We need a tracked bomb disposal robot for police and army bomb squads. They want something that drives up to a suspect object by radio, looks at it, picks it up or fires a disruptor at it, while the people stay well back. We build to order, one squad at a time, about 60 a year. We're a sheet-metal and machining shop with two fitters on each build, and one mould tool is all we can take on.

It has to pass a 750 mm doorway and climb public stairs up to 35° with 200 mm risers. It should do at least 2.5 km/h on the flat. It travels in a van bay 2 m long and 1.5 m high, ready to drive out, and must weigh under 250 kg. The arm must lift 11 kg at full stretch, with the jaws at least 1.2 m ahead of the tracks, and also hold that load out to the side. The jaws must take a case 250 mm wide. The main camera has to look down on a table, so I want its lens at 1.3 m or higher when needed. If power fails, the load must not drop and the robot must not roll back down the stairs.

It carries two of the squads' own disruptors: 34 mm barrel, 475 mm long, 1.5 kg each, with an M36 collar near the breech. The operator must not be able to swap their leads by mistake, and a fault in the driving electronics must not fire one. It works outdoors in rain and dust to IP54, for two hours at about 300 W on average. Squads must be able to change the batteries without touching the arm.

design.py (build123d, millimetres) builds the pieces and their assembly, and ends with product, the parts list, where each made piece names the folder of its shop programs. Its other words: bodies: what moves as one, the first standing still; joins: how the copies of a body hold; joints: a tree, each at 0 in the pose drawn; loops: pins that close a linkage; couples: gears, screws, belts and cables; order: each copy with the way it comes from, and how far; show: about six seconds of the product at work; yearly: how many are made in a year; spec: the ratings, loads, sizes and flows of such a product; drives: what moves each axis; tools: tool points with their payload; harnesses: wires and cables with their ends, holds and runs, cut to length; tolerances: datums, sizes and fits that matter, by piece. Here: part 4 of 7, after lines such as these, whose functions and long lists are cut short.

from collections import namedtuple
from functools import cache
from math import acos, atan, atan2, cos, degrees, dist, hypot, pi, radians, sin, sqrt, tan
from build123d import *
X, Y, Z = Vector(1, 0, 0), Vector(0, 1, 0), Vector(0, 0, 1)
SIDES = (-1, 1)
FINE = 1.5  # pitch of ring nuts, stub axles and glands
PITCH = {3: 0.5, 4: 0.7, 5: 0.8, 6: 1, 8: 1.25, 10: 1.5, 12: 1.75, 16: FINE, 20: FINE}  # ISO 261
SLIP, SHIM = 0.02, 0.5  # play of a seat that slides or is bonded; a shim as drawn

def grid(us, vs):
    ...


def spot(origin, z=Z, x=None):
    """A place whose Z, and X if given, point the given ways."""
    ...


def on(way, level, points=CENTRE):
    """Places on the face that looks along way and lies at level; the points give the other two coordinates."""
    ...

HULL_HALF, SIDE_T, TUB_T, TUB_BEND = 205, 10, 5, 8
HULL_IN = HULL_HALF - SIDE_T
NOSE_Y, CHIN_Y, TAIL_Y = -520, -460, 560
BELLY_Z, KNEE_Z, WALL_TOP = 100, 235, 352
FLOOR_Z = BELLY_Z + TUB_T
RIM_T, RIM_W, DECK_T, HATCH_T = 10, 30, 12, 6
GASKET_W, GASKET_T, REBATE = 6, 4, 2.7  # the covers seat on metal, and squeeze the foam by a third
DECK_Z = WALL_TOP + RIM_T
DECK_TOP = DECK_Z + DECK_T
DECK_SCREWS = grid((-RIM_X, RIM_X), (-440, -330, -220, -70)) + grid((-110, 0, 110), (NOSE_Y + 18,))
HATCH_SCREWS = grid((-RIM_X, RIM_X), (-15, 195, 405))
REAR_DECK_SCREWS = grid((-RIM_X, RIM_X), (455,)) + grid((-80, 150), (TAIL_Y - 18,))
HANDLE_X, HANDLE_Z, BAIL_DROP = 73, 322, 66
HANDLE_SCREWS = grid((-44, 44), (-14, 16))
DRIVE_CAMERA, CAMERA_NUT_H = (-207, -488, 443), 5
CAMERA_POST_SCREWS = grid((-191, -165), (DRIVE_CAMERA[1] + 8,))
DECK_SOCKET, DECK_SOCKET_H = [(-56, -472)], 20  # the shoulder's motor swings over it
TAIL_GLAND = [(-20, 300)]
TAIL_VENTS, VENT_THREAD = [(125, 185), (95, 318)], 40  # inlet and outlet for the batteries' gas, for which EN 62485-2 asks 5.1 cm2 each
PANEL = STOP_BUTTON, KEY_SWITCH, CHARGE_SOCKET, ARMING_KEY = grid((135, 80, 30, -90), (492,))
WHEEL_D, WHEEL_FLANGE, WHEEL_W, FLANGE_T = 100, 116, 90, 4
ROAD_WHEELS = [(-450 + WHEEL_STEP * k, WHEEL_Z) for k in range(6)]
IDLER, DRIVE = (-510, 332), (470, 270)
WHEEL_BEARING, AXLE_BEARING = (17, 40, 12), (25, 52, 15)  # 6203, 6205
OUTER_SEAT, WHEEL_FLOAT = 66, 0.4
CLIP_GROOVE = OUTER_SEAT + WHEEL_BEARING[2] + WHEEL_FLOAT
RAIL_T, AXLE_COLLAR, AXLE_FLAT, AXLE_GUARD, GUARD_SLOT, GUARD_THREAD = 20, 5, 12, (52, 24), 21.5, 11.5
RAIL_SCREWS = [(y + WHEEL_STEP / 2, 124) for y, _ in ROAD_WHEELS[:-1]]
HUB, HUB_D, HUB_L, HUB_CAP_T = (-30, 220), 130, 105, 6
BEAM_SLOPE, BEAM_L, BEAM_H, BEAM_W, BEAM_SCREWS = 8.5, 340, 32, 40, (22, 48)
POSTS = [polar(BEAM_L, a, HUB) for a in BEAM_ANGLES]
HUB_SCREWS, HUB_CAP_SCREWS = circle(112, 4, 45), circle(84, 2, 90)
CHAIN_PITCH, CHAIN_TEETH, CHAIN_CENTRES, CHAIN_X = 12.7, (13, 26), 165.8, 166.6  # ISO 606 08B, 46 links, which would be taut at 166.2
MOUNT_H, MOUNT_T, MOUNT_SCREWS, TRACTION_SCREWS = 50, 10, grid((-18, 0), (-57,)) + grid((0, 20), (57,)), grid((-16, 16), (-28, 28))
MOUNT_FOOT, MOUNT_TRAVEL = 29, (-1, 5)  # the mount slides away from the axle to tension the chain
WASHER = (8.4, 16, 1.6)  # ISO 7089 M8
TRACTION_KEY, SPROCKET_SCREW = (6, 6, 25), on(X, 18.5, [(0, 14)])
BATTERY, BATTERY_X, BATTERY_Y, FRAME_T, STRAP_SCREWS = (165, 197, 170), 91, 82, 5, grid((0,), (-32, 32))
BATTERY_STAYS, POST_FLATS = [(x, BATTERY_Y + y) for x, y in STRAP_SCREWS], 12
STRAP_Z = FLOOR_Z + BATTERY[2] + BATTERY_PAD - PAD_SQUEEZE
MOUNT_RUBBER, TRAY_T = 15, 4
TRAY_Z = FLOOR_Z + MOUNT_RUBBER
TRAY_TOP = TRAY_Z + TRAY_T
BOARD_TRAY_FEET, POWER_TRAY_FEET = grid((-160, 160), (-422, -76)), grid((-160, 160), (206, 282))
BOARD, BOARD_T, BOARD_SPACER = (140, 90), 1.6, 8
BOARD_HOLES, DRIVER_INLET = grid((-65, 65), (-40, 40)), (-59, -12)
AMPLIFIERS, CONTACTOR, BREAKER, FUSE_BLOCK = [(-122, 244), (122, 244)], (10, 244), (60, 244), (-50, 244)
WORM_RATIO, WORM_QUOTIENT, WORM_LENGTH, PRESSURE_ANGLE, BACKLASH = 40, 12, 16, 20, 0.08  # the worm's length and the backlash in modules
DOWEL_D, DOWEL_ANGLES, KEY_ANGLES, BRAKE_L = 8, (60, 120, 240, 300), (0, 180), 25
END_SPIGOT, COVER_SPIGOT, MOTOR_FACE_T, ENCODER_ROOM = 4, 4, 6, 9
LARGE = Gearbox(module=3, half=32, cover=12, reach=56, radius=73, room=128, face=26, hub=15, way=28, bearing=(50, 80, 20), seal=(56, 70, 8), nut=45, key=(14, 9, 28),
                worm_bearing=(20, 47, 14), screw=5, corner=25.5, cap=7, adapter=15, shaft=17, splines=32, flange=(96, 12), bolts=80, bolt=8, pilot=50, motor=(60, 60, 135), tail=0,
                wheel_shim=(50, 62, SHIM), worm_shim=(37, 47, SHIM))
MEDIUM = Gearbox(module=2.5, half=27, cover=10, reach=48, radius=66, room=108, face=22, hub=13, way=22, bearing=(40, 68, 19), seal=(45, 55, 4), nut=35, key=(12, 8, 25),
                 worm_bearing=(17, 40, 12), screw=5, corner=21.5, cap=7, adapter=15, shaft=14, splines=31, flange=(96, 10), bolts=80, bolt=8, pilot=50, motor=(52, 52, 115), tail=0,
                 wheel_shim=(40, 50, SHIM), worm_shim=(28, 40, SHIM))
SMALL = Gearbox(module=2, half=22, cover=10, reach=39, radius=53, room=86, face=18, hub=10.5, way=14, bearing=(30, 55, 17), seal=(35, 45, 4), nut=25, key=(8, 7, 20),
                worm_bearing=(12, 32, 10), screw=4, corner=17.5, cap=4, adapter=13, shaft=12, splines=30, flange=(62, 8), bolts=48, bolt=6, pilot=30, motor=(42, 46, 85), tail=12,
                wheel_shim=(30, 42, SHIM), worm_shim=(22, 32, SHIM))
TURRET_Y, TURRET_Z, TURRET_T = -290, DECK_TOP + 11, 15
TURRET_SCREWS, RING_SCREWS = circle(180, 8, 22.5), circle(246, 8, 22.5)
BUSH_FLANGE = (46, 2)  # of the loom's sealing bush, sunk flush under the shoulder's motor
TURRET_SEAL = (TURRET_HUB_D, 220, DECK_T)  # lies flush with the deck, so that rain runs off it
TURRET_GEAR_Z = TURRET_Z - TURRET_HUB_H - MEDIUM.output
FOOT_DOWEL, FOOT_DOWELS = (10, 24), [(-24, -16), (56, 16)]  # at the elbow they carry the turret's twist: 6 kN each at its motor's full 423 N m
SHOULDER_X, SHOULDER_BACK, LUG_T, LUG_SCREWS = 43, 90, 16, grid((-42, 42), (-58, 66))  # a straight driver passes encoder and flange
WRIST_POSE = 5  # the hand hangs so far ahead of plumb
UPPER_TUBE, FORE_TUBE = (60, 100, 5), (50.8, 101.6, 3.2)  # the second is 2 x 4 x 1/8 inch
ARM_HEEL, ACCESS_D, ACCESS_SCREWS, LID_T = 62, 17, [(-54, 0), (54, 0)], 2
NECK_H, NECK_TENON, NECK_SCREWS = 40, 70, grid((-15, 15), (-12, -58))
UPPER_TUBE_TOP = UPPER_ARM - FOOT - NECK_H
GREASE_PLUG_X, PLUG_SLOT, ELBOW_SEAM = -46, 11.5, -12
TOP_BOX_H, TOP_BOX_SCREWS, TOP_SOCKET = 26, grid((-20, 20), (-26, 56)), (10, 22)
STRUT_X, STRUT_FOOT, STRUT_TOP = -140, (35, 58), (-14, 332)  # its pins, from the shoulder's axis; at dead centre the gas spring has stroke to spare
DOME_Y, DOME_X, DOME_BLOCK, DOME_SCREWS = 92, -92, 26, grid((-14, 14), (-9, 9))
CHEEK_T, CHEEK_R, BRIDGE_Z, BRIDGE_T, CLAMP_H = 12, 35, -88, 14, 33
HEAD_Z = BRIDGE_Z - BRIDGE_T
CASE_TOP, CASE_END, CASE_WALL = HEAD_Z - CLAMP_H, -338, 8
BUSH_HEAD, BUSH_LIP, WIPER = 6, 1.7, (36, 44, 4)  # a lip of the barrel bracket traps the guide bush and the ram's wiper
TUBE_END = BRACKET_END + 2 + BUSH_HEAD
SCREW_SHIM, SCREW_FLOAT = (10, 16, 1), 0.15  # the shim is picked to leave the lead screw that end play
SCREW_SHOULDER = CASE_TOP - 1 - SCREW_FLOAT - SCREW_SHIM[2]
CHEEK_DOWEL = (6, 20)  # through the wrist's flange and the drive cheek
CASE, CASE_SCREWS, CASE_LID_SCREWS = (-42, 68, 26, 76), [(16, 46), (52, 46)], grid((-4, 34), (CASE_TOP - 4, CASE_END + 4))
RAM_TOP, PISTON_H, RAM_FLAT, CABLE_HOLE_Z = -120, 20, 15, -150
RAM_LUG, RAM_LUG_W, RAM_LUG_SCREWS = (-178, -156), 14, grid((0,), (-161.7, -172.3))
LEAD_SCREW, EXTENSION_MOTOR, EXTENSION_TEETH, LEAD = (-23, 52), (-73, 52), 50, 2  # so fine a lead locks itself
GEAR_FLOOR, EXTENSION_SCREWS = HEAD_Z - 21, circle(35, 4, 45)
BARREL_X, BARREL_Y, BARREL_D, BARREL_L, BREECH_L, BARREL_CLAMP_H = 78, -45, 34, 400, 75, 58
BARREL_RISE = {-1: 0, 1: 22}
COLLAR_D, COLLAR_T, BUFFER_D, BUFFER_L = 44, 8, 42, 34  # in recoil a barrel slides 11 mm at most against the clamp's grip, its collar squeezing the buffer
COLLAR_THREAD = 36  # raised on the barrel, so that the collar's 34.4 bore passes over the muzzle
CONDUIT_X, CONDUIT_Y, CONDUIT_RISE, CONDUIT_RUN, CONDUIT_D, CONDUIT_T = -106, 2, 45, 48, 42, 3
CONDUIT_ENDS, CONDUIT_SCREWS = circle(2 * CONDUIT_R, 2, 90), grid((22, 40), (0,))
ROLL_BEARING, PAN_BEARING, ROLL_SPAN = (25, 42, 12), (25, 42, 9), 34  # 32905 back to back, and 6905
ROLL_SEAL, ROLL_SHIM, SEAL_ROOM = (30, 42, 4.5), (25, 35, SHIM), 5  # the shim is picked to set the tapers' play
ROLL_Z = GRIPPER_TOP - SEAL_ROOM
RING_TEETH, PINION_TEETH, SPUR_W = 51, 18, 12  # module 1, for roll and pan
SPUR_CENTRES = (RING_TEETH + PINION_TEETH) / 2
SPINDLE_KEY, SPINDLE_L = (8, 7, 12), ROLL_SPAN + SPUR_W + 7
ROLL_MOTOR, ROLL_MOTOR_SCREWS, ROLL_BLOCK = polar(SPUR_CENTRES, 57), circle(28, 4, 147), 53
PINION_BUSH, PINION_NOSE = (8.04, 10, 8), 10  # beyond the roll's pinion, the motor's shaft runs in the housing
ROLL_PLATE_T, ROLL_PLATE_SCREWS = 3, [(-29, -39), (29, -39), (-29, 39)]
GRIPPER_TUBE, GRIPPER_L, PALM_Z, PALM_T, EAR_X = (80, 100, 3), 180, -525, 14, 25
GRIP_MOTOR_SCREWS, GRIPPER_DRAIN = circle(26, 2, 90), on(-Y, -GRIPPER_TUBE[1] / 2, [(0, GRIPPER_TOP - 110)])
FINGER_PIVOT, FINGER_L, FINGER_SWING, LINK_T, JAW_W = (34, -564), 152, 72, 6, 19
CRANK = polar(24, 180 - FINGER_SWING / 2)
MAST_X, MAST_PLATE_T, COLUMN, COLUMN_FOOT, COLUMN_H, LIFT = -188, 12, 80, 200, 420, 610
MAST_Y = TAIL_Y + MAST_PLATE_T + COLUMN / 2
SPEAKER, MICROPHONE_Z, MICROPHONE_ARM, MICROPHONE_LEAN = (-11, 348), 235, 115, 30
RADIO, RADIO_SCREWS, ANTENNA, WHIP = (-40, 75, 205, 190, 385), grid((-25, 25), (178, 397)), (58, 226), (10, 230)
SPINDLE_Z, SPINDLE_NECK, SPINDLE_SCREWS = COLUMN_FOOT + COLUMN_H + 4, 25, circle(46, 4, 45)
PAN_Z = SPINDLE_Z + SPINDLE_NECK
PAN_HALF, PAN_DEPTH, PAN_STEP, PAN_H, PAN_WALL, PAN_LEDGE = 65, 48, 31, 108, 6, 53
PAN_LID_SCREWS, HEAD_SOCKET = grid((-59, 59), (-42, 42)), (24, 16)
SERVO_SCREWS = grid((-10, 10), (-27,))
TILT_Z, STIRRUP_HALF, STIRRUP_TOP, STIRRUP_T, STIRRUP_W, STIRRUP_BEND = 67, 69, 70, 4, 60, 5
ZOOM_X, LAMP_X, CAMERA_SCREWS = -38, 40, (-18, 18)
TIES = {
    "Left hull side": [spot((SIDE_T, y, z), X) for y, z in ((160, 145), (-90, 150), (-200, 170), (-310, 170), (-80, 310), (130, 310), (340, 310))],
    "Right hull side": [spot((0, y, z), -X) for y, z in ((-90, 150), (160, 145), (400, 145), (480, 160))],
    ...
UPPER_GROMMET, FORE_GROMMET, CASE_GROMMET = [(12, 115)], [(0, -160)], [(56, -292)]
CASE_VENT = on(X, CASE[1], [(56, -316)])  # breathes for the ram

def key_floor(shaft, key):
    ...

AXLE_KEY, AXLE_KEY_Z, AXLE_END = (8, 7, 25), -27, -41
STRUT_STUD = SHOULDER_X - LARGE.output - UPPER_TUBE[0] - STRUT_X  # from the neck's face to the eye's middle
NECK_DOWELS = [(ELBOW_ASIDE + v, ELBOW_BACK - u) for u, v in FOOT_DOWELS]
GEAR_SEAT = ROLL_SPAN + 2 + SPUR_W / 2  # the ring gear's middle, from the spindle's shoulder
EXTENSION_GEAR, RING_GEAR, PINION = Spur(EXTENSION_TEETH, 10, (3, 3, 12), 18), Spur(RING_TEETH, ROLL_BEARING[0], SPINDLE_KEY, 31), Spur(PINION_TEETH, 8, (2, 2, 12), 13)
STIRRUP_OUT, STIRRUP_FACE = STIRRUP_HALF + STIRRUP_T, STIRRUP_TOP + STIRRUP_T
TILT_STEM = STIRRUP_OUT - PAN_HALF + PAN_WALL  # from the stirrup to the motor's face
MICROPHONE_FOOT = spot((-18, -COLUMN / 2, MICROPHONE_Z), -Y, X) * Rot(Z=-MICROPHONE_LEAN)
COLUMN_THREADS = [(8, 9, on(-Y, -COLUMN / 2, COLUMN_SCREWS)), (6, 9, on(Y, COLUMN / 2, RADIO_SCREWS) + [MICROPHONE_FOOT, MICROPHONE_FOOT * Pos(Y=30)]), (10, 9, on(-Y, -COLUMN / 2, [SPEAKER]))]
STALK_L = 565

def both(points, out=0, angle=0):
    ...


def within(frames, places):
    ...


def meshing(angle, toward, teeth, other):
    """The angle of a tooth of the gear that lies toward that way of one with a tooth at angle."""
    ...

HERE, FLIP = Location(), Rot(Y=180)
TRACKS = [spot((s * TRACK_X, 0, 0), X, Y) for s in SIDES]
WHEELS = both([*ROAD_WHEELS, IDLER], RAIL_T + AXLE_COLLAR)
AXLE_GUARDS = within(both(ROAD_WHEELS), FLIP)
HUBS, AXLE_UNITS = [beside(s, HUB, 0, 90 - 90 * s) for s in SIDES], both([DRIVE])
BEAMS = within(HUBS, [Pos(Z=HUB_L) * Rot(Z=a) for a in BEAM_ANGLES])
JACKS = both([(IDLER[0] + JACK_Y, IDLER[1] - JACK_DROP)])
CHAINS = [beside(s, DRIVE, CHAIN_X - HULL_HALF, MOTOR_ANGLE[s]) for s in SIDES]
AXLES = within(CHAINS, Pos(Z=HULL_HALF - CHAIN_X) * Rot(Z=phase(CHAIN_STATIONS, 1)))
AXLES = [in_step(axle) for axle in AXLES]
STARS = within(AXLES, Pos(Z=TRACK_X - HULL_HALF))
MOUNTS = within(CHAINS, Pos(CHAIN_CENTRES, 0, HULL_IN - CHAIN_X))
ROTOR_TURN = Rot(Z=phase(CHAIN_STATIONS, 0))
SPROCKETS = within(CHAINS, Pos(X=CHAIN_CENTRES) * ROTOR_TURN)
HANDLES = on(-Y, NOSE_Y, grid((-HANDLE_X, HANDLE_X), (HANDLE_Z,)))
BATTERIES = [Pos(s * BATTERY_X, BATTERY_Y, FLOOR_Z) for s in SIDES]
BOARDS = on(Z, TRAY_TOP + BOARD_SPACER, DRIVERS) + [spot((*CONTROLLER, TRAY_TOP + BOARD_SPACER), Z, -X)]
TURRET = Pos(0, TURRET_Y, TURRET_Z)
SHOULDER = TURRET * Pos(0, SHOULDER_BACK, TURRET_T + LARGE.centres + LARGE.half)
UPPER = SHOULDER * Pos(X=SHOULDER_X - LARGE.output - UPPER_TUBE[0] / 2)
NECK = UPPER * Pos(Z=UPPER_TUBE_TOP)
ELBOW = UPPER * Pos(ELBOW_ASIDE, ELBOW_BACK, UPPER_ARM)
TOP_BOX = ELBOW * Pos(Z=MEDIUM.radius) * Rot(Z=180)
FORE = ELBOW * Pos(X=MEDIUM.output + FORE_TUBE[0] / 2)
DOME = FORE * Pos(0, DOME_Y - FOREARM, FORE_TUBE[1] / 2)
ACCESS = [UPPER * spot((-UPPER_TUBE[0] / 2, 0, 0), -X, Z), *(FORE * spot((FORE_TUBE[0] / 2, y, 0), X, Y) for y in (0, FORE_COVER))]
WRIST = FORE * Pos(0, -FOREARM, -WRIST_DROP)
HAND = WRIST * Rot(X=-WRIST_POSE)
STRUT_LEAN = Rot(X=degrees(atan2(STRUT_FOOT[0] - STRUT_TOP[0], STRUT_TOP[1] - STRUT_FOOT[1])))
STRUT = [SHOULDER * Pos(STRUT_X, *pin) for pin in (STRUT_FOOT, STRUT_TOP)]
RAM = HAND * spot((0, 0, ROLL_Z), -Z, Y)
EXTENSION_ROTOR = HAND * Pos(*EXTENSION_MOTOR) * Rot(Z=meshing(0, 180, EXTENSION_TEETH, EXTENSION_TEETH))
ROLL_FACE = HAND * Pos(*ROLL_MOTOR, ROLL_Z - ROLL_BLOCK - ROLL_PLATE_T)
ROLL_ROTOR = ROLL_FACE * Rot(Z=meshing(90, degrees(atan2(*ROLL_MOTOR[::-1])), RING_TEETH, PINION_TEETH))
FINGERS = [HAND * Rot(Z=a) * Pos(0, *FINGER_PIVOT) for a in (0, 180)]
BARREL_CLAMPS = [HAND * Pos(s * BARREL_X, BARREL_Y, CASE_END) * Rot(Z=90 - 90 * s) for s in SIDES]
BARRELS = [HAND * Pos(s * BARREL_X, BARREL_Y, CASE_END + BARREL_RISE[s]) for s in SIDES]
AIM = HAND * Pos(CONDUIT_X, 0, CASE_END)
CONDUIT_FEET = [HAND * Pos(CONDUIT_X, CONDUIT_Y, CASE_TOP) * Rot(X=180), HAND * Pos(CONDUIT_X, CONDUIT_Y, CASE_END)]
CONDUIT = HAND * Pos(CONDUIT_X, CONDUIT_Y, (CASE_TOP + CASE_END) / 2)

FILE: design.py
MAST, PAN = Pos(MAST_X, MAST_Y, COLUMN_FOOT), Pos(MAST_X, MAST_Y, PAN_Z)
TILT = PAN * Pos(Z=TILT_Z)
SERVOS = [PAN * spot((SPUR_CENTRES, 0, PAN_LEDGE), -Z, -X), TILT * spot((PAN_WALL - PAN_HALF, 0, 0), -X, Z)]
PAN_ROTOR = SERVOS[0] * Rot(Z=180 - meshing(0, 0, RING_TEETH, PINION_TEETH))
TILT_HUB = TILT * spot((-STIRRUP_OUT, 0, 0), -X, Y)
HEAD_UNITS = [TILT * Pos(x, 0, STIRRUP_FACE) for x in (ZOOM_X, LAMP_X)]
SPINDLES, SPINDLE_BEARINGS = [RAM, PAN], ("Roll bearing", "Spindle bearing")

CARRIERS = {"Left hull side": Pos(X=-HULL_HALF), "Right hull side": Pos(X=HULL_IN), "Board tray": Pos(Z=TRAY_Z), "Front deck": Pos(Z=DECK_Z), "Turret plate": TURRET, "Upper arm": UPPER, "Forearm": FORE, "Dome bracket": DOME, "Extension head": HAND * Pos(Z=HEAD_Z), "Upper clamp": HAND * Pos(Z=HEAD_Z), "Screw case": HAND}
TIE_MOUNTS = [(carrier, CARRIERS[carrier] * place) for carrier, places in TIES.items() for place in places]

WormJoint = namedtuple("WormJoint", "size gearbox place on moves range rated speed motor grams bearing socket pose motor_end limit", defaults=[0, 0, HERE, 1000])  # limit: the torque at which the driver's current limit is set
# Rated torque: the gearmotor's x 40 x 0.34, the worm's efficiency from rest. Spring brakes hold all four joints, as a running worm may not lock.
# The turret's driver holds it to 240 N m. Its motor's full 423 N m would be 1040 N sideways at the jaws: 28, 27 and 12 kN on each bearing of elbow, wrist and roll, which bear 71, 44 and 21 kN at rest.
# The shoulder's motor points forward, over the turret's axis, and stays between the tracks as it slews
# The controller keeps the arm off the chassis: over the deck the shoulder stops 95 degrees back. It rolls the gripper past the barrels only with the jaws under 80 mm apart.
WORM_JOINTS = {
    "Turret": WormJoint("medium", MEDIUM, spot((0, TURRET_Y, TURRET_GEAR_Z), Z, -Y), "hull", "turret", [-90, 90], 325, 10, "170 W, 53:1, 24 N m, with brake 0.4 N m", 1700, "taper roller bearing 32008", limit=240),
    "Shoulder": WormJoint("large", LARGE, SHOULDER * spot((SHOULDER_X, 0, 0), -X, -Y), "turret", "upper arm", [-105, 105], 490, 8, "200 W, 67:1, 36 N m, with brake 1 N m", 2650, "taper roller bearing 32010", 90, motor_end=FLIP),
    "Elbow": WormJoint("medium", MEDIUM, ELBOW * spot((0, 0, 0), X, Z), "upper arm", "forearm", [-145, 65], 325, 10, "170 W, 53:1, 24 N m, with brake 0.4 N m", 1700, "taper roller bearing 32008", -90),
    "Wrist": WormJoint("small", SMALL, WRIST * spot((0, 0, 0), X, -Y), "forearm", "hand", [-172, 8], 175, 15, "140 W, 70:1, 13 N m, with brake 0.2 N m", 1000, "taper roller bearing 32006", pose=-WRIST_POSE),
}


# ---- The pieces: where their copies stand, and what they are
ALU, ALU_SHEET, STAINLESS, SHAFT_STEEL, BRONZE, ACETAL = "aluminium 6061-T6", "aluminium 5052-H32", "stainless steel 303", "alloy steel 42CrMo4", "phosphor bronze", "acetal (POM)"
OLIVE, BLACK, SLATE, GREY, SAGE, GOLD = "#3d442e paint", "#1f2023 anodised", "#5d687c anodised", "#b9bcc2 anodised", "#737d68 anodised", "#b89a5a anodised"


def made(places, material, finish, **more):
    return places, dict(material=material, finish=finish, **more)


def bought(places, name, finish, grams=None, material="steel", **more):
    return places, dict(bought=name, finish=finish, material=material, **({"grams": grams} if grams else {}), **more)


def threads(size, depth, places=(HERE,), male=False):
    return [{"male": male, "d": size, "pitch": PITCH.get(size, FINE), "from": list(p.position), "to": list((p * Pos(Z=-depth)).position)} for p in places]


def bearing(name, places, catalogue, grams=None):
    return {f"{name} {ring} ring": bought(places, catalogue, "steel", grams and round(grams * share)) for ring, share in (("inner", 0.35), ("outer", 0.65))}


def gearbox_pieces(name, joint):
    g, at = joint.gearbox, lambda *places: within(joint.place, list(places))
    worm, motor = lambda x, way=1: joint.motor_end * spot((x, -g.centres, 0), X * way, Y), f"planetary DC gear motor 24 V {joint.motor}, IP65, suppressed"
    turn, spin = Rot(Z=joint.pose), Rot(Z=-WORM_RATIO * joint.pose)
    pieces = {
        "housing": made(at(HERE), ALU, BLACK),
        "gear cover": made(at(HERE, FLIP), ALU, BLACK),
        "output shaft": made(at(turn), SHAFT_STEEL, "nickel", threads=threads(g.nut, g.side + ENCODER_ROOM - g.seat - 2, [Pos(Z=-g.seat - 2)], True)),
        "ring nut": made(at(FLIP * Pos(Z=g.seat)), STAINLESS, "stainless steel", threads=threads(g.nut, g.side + ENCODER_ROOM - g.seat, [FLIP])),
        "coupling": made(at(worm(2.5 - g.reach - g.adapter) * spin), SHAFT_STEEL, "blackened steel"),
        "worm cap": made(at(worm(g.reach)), ALU, BLACK),
        "motor adapter": made(at(worm(-g.reach, -1)), ALU, BLACK),
    }
    for kind, (_, piece) in pieces.items():
        piece["folder"] = f"{joint.size} {kind}".replace(" ", "_")
    pieces |= {
        "worm": bought(at(worm(0) * spin), f"ground worm shaft, module {g.module}, one start, 58 HRC, flanks Ra 0.4, sold matched with its wheel", "steel", material="case-hardening steel 16MnCr5"),
        "worm wheel": bought(at(turn), f"throated worm wheel, module {g.module}, {WORM_RATIO} teeth, CuAl10Fe5Ni5, bore {g.bearing[0]} with two keyways", "bronze", material="aluminium bronze"),
        "key": bought(at(*(turn * Rot(Z=a) * Pos(X=key_floor(g.bearing[0], g.key)) for a in KEY_ANGLES)), "parallel key DIN 6885 B {} x {} x {}".format(*g.key), "steel"),
        "wheel shim": bought(at(Pos(Z=-g.hub)), "shim ring DIN 988 {} x {} x {}".format(*g.wheel_shim), "steel"),
        "worm shim": bought(at(worm(g.reach - END_SPIGOT)), "shim ring DIN 988 {} x {} x {}".format(*g.worm_shim), "steel"),
        **bearing("bearing", at(Pos(Z=g.hub), FLIP * Pos(Z=g.hub)), "{} {} x {} x {}".format(joint.bearing, *g.bearing), {50: 370, 40: 270, 30: 170}[g.bearing[0]]),
        **bearing("worm bearing", at(*(worm(s * (g.reach - END_SPIGOT), -s) for s in SIDES)), "angular contact bearing {} x {} x {}".format(*g.worm_bearing), {20: 105, 17: 65, 12: 37}[g.worm_bearing[0]]),
        "lip seal": bought(at(*(face * Pos(Z=g.side - g.seal[2]) for face in (HERE, FLIP))), "lip seal {} x {} x {}".format(*g.seal), "black rubber", material="rubber FKM"),
        "encoder ring": bought(at(FLIP * Pos(Z=g.side + 1.5)), f"magnetic ring for absolute encoder, bore {g.seal[0]}", "stainless steel", 40),
        "encoder head": bought(at(FLIP * Pos(0, g.head_y, g.side)), f"absolute encoder read head 12 V, CAN, in a sealed ring case for a {g.seal[0]} shaft, IP67", "black plastic", 30, "PBT-GF30"),
        "gearmotor": bought(at(worm(-g.reach - g.adapter)), motor, "#2a2c2e paint", joint.grams),
        "gearmotor shaft": bought(at(worm(-g.reach - g.adapter) * spin), motor, "steel"),
    }
    return {f"{name} {kind}": piece for kind, piece in pieces.items()}


def gearbox_screws(name, joint):
    g, at = joint.gearbox, lambda frames, places: within(joint.place, within(frames, places))
    ends = [(u - g.centres, v) for u, v in g.end_screws]
    return {
        f"{name} cover screw": (CAP, g.screw, 2 * g.screw + 4, at([HERE, FLIP], on(Z, g.side - g.screw, g.cover_screws))),
        f"{name} cap screw": (*((BUTTON, 4, 10) if g is SMALL else (CAP, g.screw, 16)), at(joint.motor_end, on(X, g.reach + g.cap, ends))),
        f"{name} motor screw": (CAP, g.screw, 25 if g is SMALL else 30, at(joint.motor_end, on(-X, -g.reach - g.adapter - MOTOR_FACE_T, ends))),
        f"{name} head screw": (CAP, 3, 8, at(FLIP, on(Z, g.side + 4, g.head_screws))),
    }


TRACTION = "planetary DC gear motor 24 V 750 W, 20:1, 43 N m, with encoder and brake 4 N m, suppressed"
SLEWING_RING = "four-point slewing bearing 140 x 270 x 30, sealed"
GAS_SPRING = "traction gas spring 38/12, stroke 160, 600 N"
HANDLE = "sprung chest handle 110 mm"
EXTENDER = "planetary DC gear motor 24 V 40 W, 10:1, 1.2 N m, with multiturn absolute encoder, IP65, suppressed"
SCREW_SET = "trapezoidal lead screw Tr14x2 with bronze nut"
ROLLER = "planetary DC gear motor 24 V 40 W, 132:1, 10 N m, shaft 8 x 30, motor parallel to the gearhead, with multiturn absolute encoder, suppressed"
GRIPPER = "planetary spindle DC gear motor 24 V 40 W, 4.5 N m, motor parallel to the gearhead, with greased M10 lead screw, thrust bearing, multiturn absolute encoder and CAN terminator, suppressed"
SLIP_RING = "capsule slip ring 13 mm, 18 ways of 2 A"
LIFTER = "lifting column: three-stage lead screw actuator, DC motor 24 V 30 W, stroke 610, 200 N, with ten-turn potentiometer on its screw, and cables inside"
SERVO = "DC gear motor 24 V 8 W, 3 N m, with three-turn potentiometer, suppressed"
TILTER = "hollow-shaft DC gear motor 24 V 8 W, 3 N m, with single-turn potentiometer, suppressed"

PIECES = {
    "Left hull side": made([Pos(X=-HULL_HALF)], ALU_SHEET, OLIVE),
    "Right hull side": made([Pos(X=HULL_IN)], ALU_SHEET, OLIVE),
    "Hull tub": made([HERE], ALU_SHEET, OLIVE),
    "Hull rim": made([Pos(Z=WALL_TOP)], ALU_SHEET, OLIVE),
    "Mast doubler": made([Pos(Y=TAIL_Y - TUB_T)], ALU_SHEET, OLIVE),
    "Front gasket": made([Pos(Z=DECK_Z - REBATE)], "foam", "black rubber"),
    "Hatch gasket": made([Pos(Z=DECK_Z - REBATE)], "foam", "black rubber"),
    "Rear gasket": made([Pos(Z=DECK_Z - REBATE)], "foam", "black rubber"),
    "Front deck": made([Pos(Z=DECK_Z)], ALU, OLIVE),
    "Battery hatch": made([Pos(Z=DECK_Z)], ALU_SHEET, OLIVE),
    "Rear deck": made([Pos(Z=DECK_Z)], ALU_SHEET, OLIVE),
    "Handle plate": bought(HANDLES, HANDLE, "stainless steel", 130, "stainless steel 304"),
    "Handle bail": bought(within(HANDLES, Pos(Z=7.5)), HANDLE, "stainless steel", 140, "stainless steel 304"),
    "Handle grip": bought(within(HANDLES, spot((-50, -BAIL_DROP, 7.5), X)), HANDLE, "black rubber", material="PVC"),
    "Camera post": made([Pos(*DRIVE_CAMERA)], ALU, BLACK),
    "Drive camera nut": bought([Pos(*DRIVE_CAMERA)], "ISO4035 M10", "stainless steel"),
    "Drive camera": bought([Pos(*DRIVE_CAMERA) * Pos(Z=CAMERA_NUT_H)], "drive camera 12 V 3 W with lamp, IP67", "#c9b184 paint", 260, ALU, threads=threads(10, 12 + CAMERA_NUT_H, male=True)),
    "Drive camera window": bought([Pos(*DRIVE_CAMERA) * spot((0, -22, 32 + CAMERA_NUT_H), -Y)], "drive camera 12 V 3 W with lamp, IP67", "#30383a plastic", 4, "glass"),
    "Cable gland": bought(on(Y, TAIL_Y, TAIL_GLAND) + [TOP_BOX * spot((0, -36, 12), -Y)], "GLAND M16", "black plastic", material="PA6"),
    "Deck socket": bought(within(on(Z, DECK_TOP, DECK_SOCKET), Rot(Z=25)), "angled bulkhead socket M8, 4 pins, swivel body on an M16 x 1.5 thread, IP67", "black plastic", 25, "PA6", threads=threads(16, DECK_T, male=True)),
    "Stop button": bought(on(Z, DECK_Z + HATCH_T, [STOP_BUTTON]), "emergency stop button 22 mm, 24 V 3 A", "#c0281e plastic", 60, "PA6", threads=threads(22, 45, male=True)),
    "Key switch": bought(on(Z, DECK_Z + HATCH_T, [KEY_SWITCH]), "key switch 22 mm, 24 V 3 A", "chrome", 70, "zinc", threads=threads(22, 45, male=True)),
    "Charge socket": bought(on(Z, DECK_Z + HATCH_T, [CHARGE_SOCKET]), "panel socket 22 mm for the charger, 2 keyed pins, 10 A, with sealing cap", "black plastic", 30, "PA6", threads=threads(22, 25, male=True)),
    "Arming key switch": bought(on(Z, DECK_Z + HATCH_T, [ARMING_KEY]), "key switch 22 mm, 24 V 3 A, own key that comes out only at safe", "brass", 70, "zinc", threads=threads(22, 45, male=True)),
    "Hull vent": bought(on(Y, TAIL_Y, TAIL_VENTS), "hooded vent M40 x 1.5, 6 cm2 free, IP54", "black plastic", 25, "PA6", threads=threads(VENT_THREAD, 11, male=True)),
    "Vent nut": bought(on(-Y, TAIL_Y - TUB_T, TAIL_VENTS), "panel nut M40 x 1.5", "nickel", threads=threads(VENT_THREAD, 4, [Pos(Z=4)])),
    "Switch nut": bought(on(-Z, DECK_Z, PANEL), "panel nut M22 x 1.5", "nickel", threads=threads(22, 4, [Pos(Z=4)])),
    "Track": made(TRACKS, "rubber CR", "black rubber"),
    "Track carcass": bought(TRACKS, "endless woven aramid belt carcass 74 x 1, 2890 long, 400 N/mm", "#c9b458 plastic", 222, "aramid fabric"),
    "Wheel rail": made([Pos(X=-HULL_HALF - RAIL_T), Pos(X=HULL_HALF)], ALU, "#8d9096 anodised"),
    "Road wheel": made(WHEELS, ALU, "#8d9096 anodised"),
    "Stub axle": made(WHEELS, SHAFT_STEEL, "nickel", threads=threads(16, 15, [Pos(Z=-9)], True) + threads(8, GUARD_THREAD, on(-Z, -24))),
    "Axle guard": made(AXLE_GUARDS, ALU, "#8d9096 anodised", threads=threads(8, 8, [Pos(Z=-3)], True)),
    **bearing("Wheel bearing", within(WHEELS, [HERE, Pos(Z=OUTER_SEAT)]), "BEARING 6203"),
    "Wheel circlip": bought(within(WHEELS, Pos(Z=CLIP_GROOVE)), "circlip DIN 471 17 x 1", "blackened steel", flexible=True),
    "Wheel cap": bought(within(WHEELS, Pos(Z=WHEEL_W - 7)), "sealing end cap 40 x 7, rubber on a steel cup", "black rubber", material="rubber FKM"),
    "Track hub": made(HUBS, ALU, BLACK),
    "Hub cap": made(within(HUBS, Pos(Z=HUB_L)), ALU, "#8d9096 anodised"),
    "Track beam": made(BEAMS, ALU, "#474c52 anodised"),
    "Beam post": made(both(POSTS, RAIL_T), ALU, GREY),
    "Idler carrier": made([Pos(x, *IDLER) for x in (-HULL_HALF - RAIL_T, HULL_HALF)], ALU, GOLD, threads=threads(16, RAIL_T, on(X, RAIL_T))),
    "Jack block": made(JACKS, ALU, GOLD),
    "Jack nut": bought(within(JACKS, on(X, 8, [(0, RAIL_T / 2)])), "ISO4035 M8", "stainless steel"),
    "Axle housing": made(AXLE_UNITS, ALU, BLACK),
    **bearing("Axle bearing", within(AXLE_UNITS, [Pos(Z=-SIDE_T), Pos(Z=14)]), "BEARING 6205"),
    "Axle spacer": made(within(AXLE_UNITS, Pos(Z=5)), STAINLESS, "stainless steel"),
    "Chain wheel spacer": made(within(AXLE_UNITS, Pos(Z=-SIDE_T - 2)), "stainless steel 304", "stainless steel"),
    "Axle lip seal": bought(within(AXLE_UNITS, Pos(Z=30)), "lip seal 32 x 52 x 5", "black rubber", material="rubber FKM"),
    "Drive axle": made(AXLES, SHAFT_STEEL, "nickel"),
    "Axle key": bought(within(AXLES, Pos(key_floor(AXLE_BEARING[0], AXLE_KEY), 0, AXLE_KEY_Z)), "parallel key DIN 6885 A {} x {} x {}".format(*AXLE_KEY), "steel"),
    "Axle washer": bought(within(AXLES, Pos(Z=AXLE_END - 4)), "shaft end washer 9 x 34 x 3", "zinc steel"),
    "Drive drum": made(within(STARS, [FLIP, HERE]), ALU, "#3a3634 anodised"),
    "Drive star": made(STARS, ALU, "#3a3634 anodised"),
    "Chain wheel": bought(within(AXLES, Pos(Z=CHAIN_X - HULL_HALF)), "sprocket 08B-1, 26 teeth, bore 25 with keyway", "blackened steel", 1060),
    "Motor sprocket": bought(SPROCKETS, "sprocket 08B-1, 13 teeth, bore 20 with keyway", "blackened steel", 220, threads=threads(6, 6, SPROCKET_SCREW)),
    "Chain": bought(CHAINS, "roller chain 08B-1, 46 links", "blackened steel", 410),
    "Motor mount": made(MOUNTS, ALU, GREY),
    "Motor mount washer": bought(within(MOUNTS, on(-Z, -MOUNT_FOOT, MOUNT_SCREWS)), "ISO7089 M8", "stainless steel"),
    "Traction gearmotor": bought(within(MOUNTS, Pos(Z=-MOUNT_H)), TRACTION, "#2a2c2e paint", 8400, threads=threads(6, 13, on(Z, 0, TRACTION_SCREWS))),
    "Traction shaft": bought(within(MOUNTS, Pos(Z=-MOUNT_H) * ROTOR_TURN), TRACTION, "steel", 130),
    "Battery frame": made([Pos(0, BATTERY_Y, FLOOR_Z)], ALU_SHEET, OLIVE),
    "Battery": bought(BATTERIES, "sealed lead-acid battery 12 V 38 Ah, with handle", "#3b3d40 plastic", 13000, "ABS"),
    "Battery post": made(on(Z, FLOOR_Z + FRAME_T, BATTERY_STAYS), ALU, GREY),
    "Battery strap": made([Pos(0, BATTERY_Y, STRAP_Z)], ALU_SHEET, GREY),
    "Battery pad": made([Pos(65 * s, BATTERY_Y, STRAP_Z) for s in SIDES], "foam", "black rubber"),
    "Battery liner": bought(BATTERIES, "self-adhesive foam tape 5 x 1.5", "black rubber", material="foam"),
    "Rubber mount": bought(on(Z, FLOOR_Z, BOARD_TRAY_FEET + POWER_TRAY_FEET), "bobbin mount 15 x 15, M5 stud and thread", "#18181a paint", 9, threads=threads(5, 5, male=True) + threads(5, 9, [Pos(Z=MOUNT_RUBBER)])),
    "Board tray": made([Pos(Z=TRAY_Z)], ALU_SHEET, GREY),
    "Tray keeper": bought(on(Z, TRAY_Z, BOARD_TRAY_FEET[::2]), "shoulder screw DIN 923 M5 x 4", "stainless steel", threads=threads(5, 7, male=True)),
    "Power tray": made([Pos(Z=TRAY_Z)], ALU_SHEET, GREY),
    "Board spacer": bought(within(BOARDS, on(Z, -BOARD_SPACER, BOARD_HOLES)), "spacer M3 x 8, stud and thread", "nickel", 1, threads=threads(3, 4, male=True) + threads(3, 5.8, [Pos(Z=BOARD_SPACER)])),
    "Joint driver board": made(BOARDS[:3], "FR4", "green"),
    "Controller board": made(BOARDS[3:], "FR4", "green"),
    "Traction amplifier": bought(on(Z, TRAY_TOP, AMPLIFIERS), "brushed motor driver 24 V 60 A, CAN, with brake output", "#1f2023 paint", 300, ALU),
    "Contactor": bought(on(Z, TRAY_TOP, [CONTACTOR]), "contactor 100 A, coil 24 V 6 W", "black plastic", 350, "PA6"),
    "Main breaker": bought(on(Z, TRAY_TOP, [BREAKER]), "circuit breaker 100 A 48 V, with a tap fused at 5 A", "black plastic", 150, "PA6"),
    "Fuse block": bought(on(Z, TRAY_TOP, [FUSE_BLOCK]), "fuse block 32 V with minus bar: 2 x 50 A, 2 x 20 A, 1 x 4 A", "black plastic", 200, "PA6"),
    "Slewing bearing outer ring": bought([Pos(0, TURRET_Y, DECK_Z)], SLEWING_RING, "steel", 4800, threads=threads(8, 20, on(Z, 0, RING_SCREWS))),
    "Slewing bearing inner ring": bought([Pos(0, TURRET_Y, DECK_Z)], SLEWING_RING, "steel", 4100, threads=threads(8, 20, on(Z, 0, TURRET_SCREWS))),
    "Deck seal": bought([Pos(0, TURRET_Y, DECK_Z)], "lip seal {} x {} x {}, with dust lip".format(*TURRET_SEAL), "black rubber", material="rubber FKM"),
    "Turret hub": made([TURRET], ALU, SAGE),
    "Turret plate": made([TURRET], ALU, SAGE),
    "Turret grommet": bought([TURRET * Pos(Z=TURRET_T - BUSH_FLANGE[1])], "split sealing bush for a 40 mm bore and a 10 mm cable", "black rubber", material="rubber EPDM"),
    "Turret stay": made([Pos(0, TURRET_Y, TURRET_GEAR_Z)], ALU, GREY),
    "Strut post": made(STRUT[:1], ALU, SLATE),
    "Strut pin": bought([STRUT[0] * spot((-26, 0, 0), X)], "ISO2338 10x50", "stainless steel"),
    "Strut stud": made([STRUT[1] * spot((STRUT_STUD, 0, 0), -X)], "steel C45", "yellow zinc steel", threads=threads(12, 13.5, [Pos(Z=-3.5)], True)),
    "Strut circlip": bought([STRUT[1] * spot((-6.2, 0, 0), -X)], "circlip DIN 471 10 x 1", "blackened steel", flexible=True),
    "Gas strut cylinder": bought([STRUT[0] * STRUT_LEAN], GAS_SPRING, "#aebfd0 paint", 750),
    "Gas strut rod": bought([STRUT[1] * STRUT_LEAN], GAS_SPRING, "chrome", 220),
    "Upper arm": made([UPPER], ALU, BLACK),
    "Upper arm dowel": bought(within(WORM_JOINTS["Shoulder"].place, on(Z, LARGE.output + UPPER_TUBE[2] - 16, LARGE.flange_dowels)), "ISO2338 8x16", "stainless steel"),
    "Upper arm doubler": made([UPPER * spot((UPPER_TUBE[0] / 2 - UPPER_TUBE[2], 0, 0), -X, Z)], ALU, GREY),
    "Upper arm plug": bought([UPPER * spot((0, 0, -ARM_HEEL), -Z)], "tube insert 100 x 60", "black plastic", material="HDPE"),
    "Access cover": made(ACCESS, ALU_SHEET, BLACK),
    "Elbow neck": made([NECK], ALU, BLACK, threads=threads(12, 19, on(-X, -UPPER_TUBE[0] / 2, [(STRUT_TOP[0], STRUT_TOP[1] - UPPER_TUBE_TOP)]))),

    "Elbow dowel": bought(within(NECK, on(Z, NECK_H - FOOT_DOWEL[1] / 2, NECK_DOWELS)), "ISO2338 {}x{}".format(*FOOT_DOWEL), "stainless steel"),
    "Grease plug": made([WORM_JOINTS[n].place * spot((GREASE_PLUG_X, MEDIUM.radius, 0), Y) for n in ("Turret", "Elbow")], ALU, "#33373d anodised", threads=threads(12, 8.5, [Pos(Z=-3.5)], True)),
    "Connector box": made([TOP_BOX], ALU, BLACK),
    "Elbow guard": made([ELBOW * Pos(Y=-MEDIUM.radius)], ALU_SHEET, BLACK),
    "Arm socket": bought([TOP_BOX * Pos(*TOP_SOCKET, TOP_BOX_H)], "M23 flanged socket, 19 pins", "nickel", 45, "zinc", threads=threads(23, 10, [Pos(Z=16)], True)),
    "Arm plug": bought([TOP_BOX * Pos(*TOP_SOCKET, TOP_BOX_H)], "M23 cable plug, 19 pins", "#59636b paint", 70, "zinc", threads=threads(23, 10, [Pos(Z=16)])),
    "Forearm": made([FORE], ALU, BLACK),
    "Forearm dowel": bought(within(WORM_JOINTS["Elbow"].place, on(Z, MEDIUM.output + FORE_TUBE[2] - 12, MEDIUM.flange_dowels)), "ISO2338 8x12", "stainless steel"),
    "Forearm doubler": made([FORE * spot((FORE_TUBE[2] - FORE_TUBE[0] / 2, 0, 0), X, Y)], ALU, GREY),
    "Forearm plug": bought([FORE * spot((0, ARM_HEEL, 0), Y)], "tube insert 4 x 2 inch", "black plastic", material="HDPE"),
    "Upper arm grommet": bought(within(UPPER, on(-X, -UPPER_TUBE[0] / 2, UPPER_GROMMET)), "grommet 24 x 19 x 5", "black rubber", material="rubber EPDM"),
    "Forearm grommet": bought(within(FORE, on(Z, FORE_TUBE[1] / 2, FORE_GROMMET)), "grommet 24 x 19 x 3", "black rubber", material="rubber EPDM"),
    "Hand grommet": bought(within(HAND, on(X, CASE[1], CASE_GROMMET)), "split sealing grommet 24 x 5 x 4", "black rubber", material="rubber EPDM"),
    "Tie mount": bought([place for _, place in TIE_MOUNTS], "cable tie mount with M4 stud", "black plastic", 1, "PA6", threads=threads(4, 3, male=True)),
    "Dome bracket": made([DOME], ALU, GREY),
    "Arm camera": bought([DOME * Pos(X=DOME_X)], "dome camera 12 V 2 W, IP67", "#c9c8b8 paint", 240, ALU, threads=threads(10, 12, on(X, 43), True)),
    "Arm camera window": bought([DOME * Pos(X=DOME_X)], "dome camera 12 V 2 W, IP67", "#94744e plastic", 20, "PC"),
    "Drive cheek": made([HAND * Pos(X=SMALL.output)], ALU, SLATE),
    "Cheek dowel": bought(within(HAND, on(X, SMALL.output + CHEEK_T - CHEEK_DOWEL[1], SMALL.flange_dowels)), "ISO2338 {}x{}".format(*CHEEK_DOWEL), "stainless steel"),
    "Accessory safety unit": bought([HAND * Pos(X=SMALL.output + CHEEK_T)], "keyed safety unit for two disruptors, 24 V, CAN, IP67", "#4d5450 paint", 220, ALU),
    "Idle cheek": made([HAND * Pos(X=-SMALL.output - CHEEK_T)], ALU, SLATE),
    "Wrist bridge": made([HAND * Pos(Z=BRIDGE_Z)], ALU, SLATE),
    "Extension head": made([HAND * Pos(Z=HEAD_Z)], ALU, SLATE),
    "Upper clamp": made([HAND * Pos(Z=HEAD_Z)], ALU, SLATE),
    "Lower clamp": made([HAND * Pos(Z=CASE_END)], ALU, SLATE),
    "Guide tube": made([HAND], ALU, "#56688c anodised"),
    "Guide bush": made([HAND * Pos(Z=TUBE_END)], ACETAL, "black plastic"),
    "Guide ring": made([HAND * Pos(Z=RAM_TOP)], ACETAL, "black plastic"),
    "Extension ram": made([RAM], "aluminium 7075-T6", "#8d9096 anodised"),
    "Ram lug": made([HAND], BRONZE, "bronze"),
    "Ram wiper": bought([HAND * Pos(Z=TUBE_END - BUSH_HEAD)], "rod wiper seal {} x {} x {}".format(*WIPER), "black rubber", material="rubber FKM"),
    "Slot gasket": made([HAND * Pos(Y=CASE[2])], "foam", "black rubber"),
    "Case vent": bought(within(HAND, CASE_VENT), "membrane vent M6, IP67", "black plastic", 1, "PA6", threads=threads(6, 4, male=True)),
    "Lead screw shim": bought([HAND * Pos(*LEAD_SCREW, SCREW_SHOULDER)], "shim ring DIN 988 {} x {} x {}".format(*SCREW_SHIM), "steel"),
    "Screw case": made([HAND], ALU, SAGE),
    "Screw case lid": made([HAND * Pos(Y=CASE[3])], ALU_SHEET, SAGE),
    "Lead screw": bought([HAND * Pos(*LEAD_SCREW)], SCREW_SET, "steel", 230),
    "Lead screw key": bought([HAND * Pos(*LEAD_SCREW) * Pos(key_floor(10, EXTENSION_GEAR.key), 0, GEAR_FLOOR + 10)], "parallel key DIN 6885 A 3 x 3 x 12", "steel"),
    "Lead nut": bought([HAND * Pos(*LEAD_SCREW, RAM_LUG[1])], SCREW_SET, "bronze", 45, BRONZE, threads=threads(20, 22, male=True)),
    "Lead screw bush": bought(within(HAND, on(-Z, CASE_TOP, [LEAD_SCREW]) + on(Z, CASE_END + CASE_WALL, [LEAD_SCREW])), "flanged bush 10 x 12 x 9", "bronze", material=BRONZE),
    "Extension gear": made(within([HAND * Pos(*LEAD_SCREW), EXTENSION_ROTOR], Pos(Z=GEAR_FLOOR + 11)), SHAFT_STEEL, "blackened steel"),
    "Extension gearmotor": bought([HAND * Pos(*EXTENSION_MOTOR, CASE_TOP)], EXTENDER, "#7d8678 paint", 620, threads=threads(4, 9, on(Z, 0, EXTENSION_SCREWS))),
    "Extension gearmotor shaft": bought([EXTENSION_ROTOR * Pos(Z=CASE_TOP)], EXTENDER, "steel", 30),
    "Barrel bracket": made([HAND * Pos(Z=CASE_END)], ALU, "#474c52 anodised"),
    "Barrel clamp": made(BARREL_CLAMPS, ALU, SLATE),
    "Disruptor barrel": bought(BARRELS, "disruptor 34 x 475, certified accessory", "#dfe2e8 paint", 1500, "titanium grade 2",
                               threads=threads(COLLAR_THREAD, COLLAR_T + BARREL_RISE[1], [Pos(Z=COLLAR_T - BARREL_CLAMP_H)], True)),
    "Recoil collar": bought(within(BARREL_CLAMPS, Pos(Z=-BARREL_CLAMP_H)), "ring nut M36 x 1.5, sold with the barrel", "stainless steel", threads=threads(COLLAR_THREAD, COLLAR_T, [Pos(Z=COLLAR_T)])),
    "Recoil buffer": bought(within(BARREL_CLAMPS, Pos(Z=COLLAR_T - BARREL_CLAMP_H)), "polyurethane buffer sleeve 36 x 42 x 34, 95 Shore A", "#b8452a plastic", material="TPU"),
    "Muzzle cover": bought(within(BARRELS, Pos(Z=-BARREL_L)), "dip-moulded vinyl cap 34 x 42", "white plastic", material="PVC"),
    "Pull strap": bought([BARRELS[0] * Pos(Z=-BARREL_L)], "pull strap 14 x 2", "#5cc4dc plastic", material="PVC"),
    "Aiming camera": bought([AIM], "aiming camera 12 V 1 W, IP67", "#27508f paint", 60, ALU),
    "Conduit bracket": made(CONDUIT_FEET, ALU_SHEET, SAGE),
    "Conduit": bought([CONDUIT], "corrugated conduit 42 mm with two M32 fittings", "#2c3036 plastic", 110, "PA6", threads=threads(32, 8, on(X, 8, CONDUIT_ENDS), True)),
    "Conduit nut": bought(within(CONDUIT, on(X, CONDUIT_T, CONDUIT_ENDS)), "panel nut M32 x 1.5", "nickel", threads=threads(32, 4, [Pos(Z=4)])),
    **bearing("Roll bearing", within(RAM, [HERE, Pos(Z=ROLL_SPAN - SHIM - ROLL_BEARING[2])]), "taper roller bearing 32905 25 x 42 x 12", 65),
    "Roll lip seal": bought([RAM * Pos(Z=-SEAL_ROOM)], "lip seal {} x {} x {}".format(*ROLL_SEAL), "black rubber", material="rubber FKM"),
    "Roll shim": bought([RAM * Pos(Z=ROLL_SPAN - SHIM)], "shim ring DIN 988 {} x {} x {}".format(*ROLL_SHIM), "steel"),
    **bearing("Spindle bearing", within(PAN, [HERE, Pos(Z=ROLL_SPAN - PAN_BEARING[2])]), "thin-section ball bearing 6905-2RS 25 x 42 x 9", 42),
    "Spindle key": bought(within(SPINDLES, Pos(key_floor(ROLL_BEARING[0], SPINDLE_KEY), 0, GEAR_SEAT - 1)), "parallel key DIN 6885 B {} x {} x {}".format(*SPINDLE_KEY), "steel"),
    "Spindle gear": made(within(SPINDLES, Pos(Z=GEAR_SEAT)), SHAFT_STEEL, "blackened steel"),
    "Spindle circlip": bought(within(SPINDLES, Pos(Z=GEAR_SEAT + SPUR_W / 2)), "circlip DIN 471 25 x 1.2", "blackened steel"),
    "Pinion": made([ROLL_ROTOR * Pos(Z=ROLL_BLOCK + ROLL_PLATE_T - GEAR_SEAT), PAN_ROTOR * Pos(Z=PAN_LEDGE - GEAR_SEAT)], SHAFT_STEEL, "blackened steel"),
    "Slip ring stator": bought(within(SPINDLES, Pos(Z=SPINDLE_L)), SLIP_RING, "black plastic", 10, "PA6"),
    "Slip ring rotor": bought(within(SPINDLES, Pos(Z=SPINDLE_L)), SLIP_RING, "black plastic", 3, "PA6"),
    "Roll housing": made([HAND * Pos(Z=ROLL_Z)], ALU, BLACK),
    "Pinion bush": bought(within(HAND, on(-Z, ROLL_Z - ROLL_SPAN + PINION_BUSH[2], [ROLL_MOTOR])), "plain bush 8 x 10 x 8", "bronze", material=BRONZE),
    "Roll plate": made([HAND * Pos(Z=ROLL_Z - ROLL_BLOCK)], ALU_SHEET, GREY),
    "Roll gearmotor": bought([ROLL_FACE], ROLLER, "#2a2c2e paint", 680, threads=threads(3, 7, on(Z, 0, ROLL_MOTOR_SCREWS))),
    "Roll gearmotor shaft": bought([ROLL_ROTOR], ROLLER, "steel", 16),
    "Gripper case": made([HAND], ALU, "#2e2c30 anodised"),
    "Gripper palm": made([HAND * Pos(Z=PALM_Z)], ALU, "#33373d anodised"),
    "Gripper gearmotor": bought([HAND * Pos(Z=PALM_Z) * FLIP], GRIPPER, "#2a2c2e paint", 560, threads=threads(4, 9, on(Z, 0, GRIP_MOTOR_SCREWS))),
    "Gripper spindle": bought([HAND * Pos(Z=PALM_Z - 63)], GRIPPER, "steel", 50, threads=threads(10, 53, [FLIP], True)),
    "Crosshead": made([HAND * Pos(Z=FINGER_PIVOT[1] + CRANK[1])], BRONZE, "bronze"),
    "Finger link": made(within(FINGERS, [Pos(X=-JAW_W / 2 - LINK_T), Pos(X=JAW_W / 2)]), "aluminium 7075-T6", "#474c52 anodised"),
    "Jaw": made(FINGERS, ALU, "#474c52 anodised"),
    "Jaw pad": made(FINGERS, "rubber EPDM", "black rubber"),
    "Finger pin": bought(within(FINGERS, spot((-EAR_X, 0, 0), X)), "shoulder screw ISO 7379 8 x 50, M6", "stainless steel", threads=threads(6, 11, male=True)),
    "Finger nut": bought(within(FINGERS, on(-X, -EAR_X)), "ISO7040 M6", "stainless steel"),
    "Crank pin": bought(within(FINGERS, spot((-15, *CRANK), X)), "ISO2338 6x30", "stainless steel"),
    "Mast plate": made([Pos(Y=TAIL_Y)], ALU, OLIVE),
    "Mast column": bought([MAST], LIFTER, "#1f2023 paint", 3400, ALU, threads=[t for size, depth, places in COLUMN_THREADS for t in threads(size, depth, places)]),
    "Mast middle stage": bought([MAST], LIFTER, "aluminium", 900, ALU),
    "Mast top stage": bought([MAST], LIFTER, "#33373d paint", 900, ALU, threads=threads(5, 10, on(Z, SPINDLE_Z - COLUMN_FOOT, SPINDLE_SCREWS))),
    "Speaker": bought(within(MAST, COLUMN_THREADS[2][2]), "weatherproof speaker 8 ohm 3 W", "#777b80 plastic", 110, "ASA", threads=threads(10, 8, male=True)),
    "Microphone arm": made([MAST * MICROPHONE_FOOT], ALU, "#4a3a36 anodised"),
    "Microphone": bought([MAST * MICROPHONE_FOOT * Pos(0, MICROPHONE_ARM, 20) * Rot(Z=MICROPHONE_LEAN)], "weatherproof electret microphone 5 V 1 mA", "#9a9c98 plastic", 60, "ASA", threads=threads(10, 14, male=True)),
    "Radio box": bought([MAST], "data, video and audio radio 12 V 8 W, IP67", "#4d5450 paint", 1900, ALU, threads=threads(16, 16, on(Z, RADIO[4], [ANTENNA])) + threads(10, 12, on(Z, RADIO[4], [WHIP]))),
    "Antenna stalk": bought([MAST * Pos(*ANTENNA, RADIO[4])], "video antenna on a stalk", "#7fcfae paint", 420, "PA6-GF30", threads=threads(16, 14, male=True)),
    "Antenna radome": bought([MAST * Pos(*ANTENNA, RADIO[4] + STALK_L + 22)], "video antenna on a stalk", "white plastic", 130, "ASA"),
    "Whip antenna": bought([MAST * Pos(*WHIP, RADIO[4])], "data whip antenna", "black plastic", 50, "PA6", threads=threads(10, 10, male=True)),
    "Pan spindle": made([PAN], ALU, BLACK),
    "Pan housing": made([PAN], ALU, GREY),
    "Pan lid": made([PAN * Pos(Z=PAN_H)], ALU_SHEET, GREY),
    "Pan gearmotor": bought(SERVOS[:1], SERVO, "black plastic", 110, ALU),
    "Pan gearmotor shaft": bought([PAN_ROTOR], SERVO, "steel", 20),
    "Tilt gearmotor": bought(SERVOS[1:], TILTER, "black plastic", 110, ALU, threads=threads(4, 9, on(Z, 0, SERVO_SCREWS))),
    "Tilt gearmotor shaft": bought([TILT_HUB * Pos(Z=-TILT_STEM)], TILTER, "steel", 20),
    "Head socket": bought(within(PAN, on(-X, -51, [HEAD_SOCKET])), "M12 flanged socket, 8 pins", "nickel", 15, "zinc"),
    "Camera stirrup": made([TILT], ALU_SHEET, GREY),
    "Tilt hub": made([TILT_HUB], STAINLESS, "stainless steel"),
    "Tilt bush": made(within(TILT, on(X, STIRRUP_HALF)), ACETAL, "black plastic"),
    "Tilt washer": bought(within(TILT, on(X, STIRRUP_OUT)), "polymer thrust washer 8 x 16 x 2", "black plastic", material=ACETAL),
    "Tilt pivot": bought(within(TILT, on(X, PAN_HALF)), "shoulder screw ISO 7379 8 x 10, M6", "stainless steel", threads=threads(6, 11, male=True)),
    "Zoom camera": bought(HEAD_UNITS[:1], "colour zoom camera 12 V 4 W, IP67", "#1f2023 paint", 620, ALU, threads=threads(4, 9, on(-Z, 0, grid((0,), CAMERA_SCREWS)))),
    "Zoom camera window": bought([HEAD_UNITS[0] * spot((0, -63, 39), -Y)], "colour zoom camera 12 V 4 W, IP67", "#3a2022 plastic", 12, "glass"),
    "Head lamp": bought(HEAD_UNITS[1:], "LED lamp 24 V 10 W, IP67", "#1f2023 paint", 380, ALU, threads=threads(4, 9, on(-Z, 0, grid((0,), CAMERA_SCREWS)))),
    "Head lamp window": bought([HEAD_UNITS[1] * spot((0, -63, 39), -Y)], "LED lamp 24 V 10 W, IP67", "#e4efe9 plastic", 12, "glass"),
}
PIECES["Wheel rail"][1]["threads"] = threads(16, RAIL_T, on(X, RAIL_T, ROAD_WHEELS))


def over(washer):
    return within(PIECES[washer][0], Pos(Z=WASHER[2]))


# Every thread is fitted with medium thread lock, which also seals those that pass through the hull.
# Axle housings, gear covers, worm caps, lids and the heads of screws through the hull are bedded in flange sealant
CAP, BUTTON, SUNK, GRUB, BOLT = "ISO4762", "ISO7380", "ISO10642", "ISO4026", "ISO4017"
SCREWS = {
    "Deck screw": (SUNK, 8, 25, on(Z, DECK_TOP, DECK_SCREWS)),
    "Hatch screw": (BUTTON, 8, 16, on(Z, DECK_Z + HATCH_T, HATCH_SCREWS)),
    "Rear deck screw": (BUTTON, 8, 16, on(Z, DECK_Z + HATCH_T, REAR_DECK_SCREWS)),
    "Handle screw": (BUTTON, 5, 8, within(HANDLES, on(Z, 2.5, HANDLE_SCREWS))),
    "Camera post screw": (SUNK, 8, 25, on(-Z, DECK_Z, CAMERA_POST_SCREWS)),
    "Rail screw": (CAP, 10, 30, both(RAIL_SCREWS, RAIL_T)),
    "Hub screw": (CAP, 8, 25, within(HUBS, on(-Z, -SIDE_T, HUB_SCREWS))),
    "Beam screw": (CAP, 8, 35, within(BEAMS, on(Z, -20, grid(BEAM_SCREWS, (0,))))),
    "Beam post screw": (CAP, 10, 80, within(BEAMS, Pos(BEAM_L, 0, -22))),
    "Hub cap screw": (SUNK, 6, 16, within(HUBS, on(Z, HUB_L + HUB_CAP_T, HUB_CAP_SCREWS))),
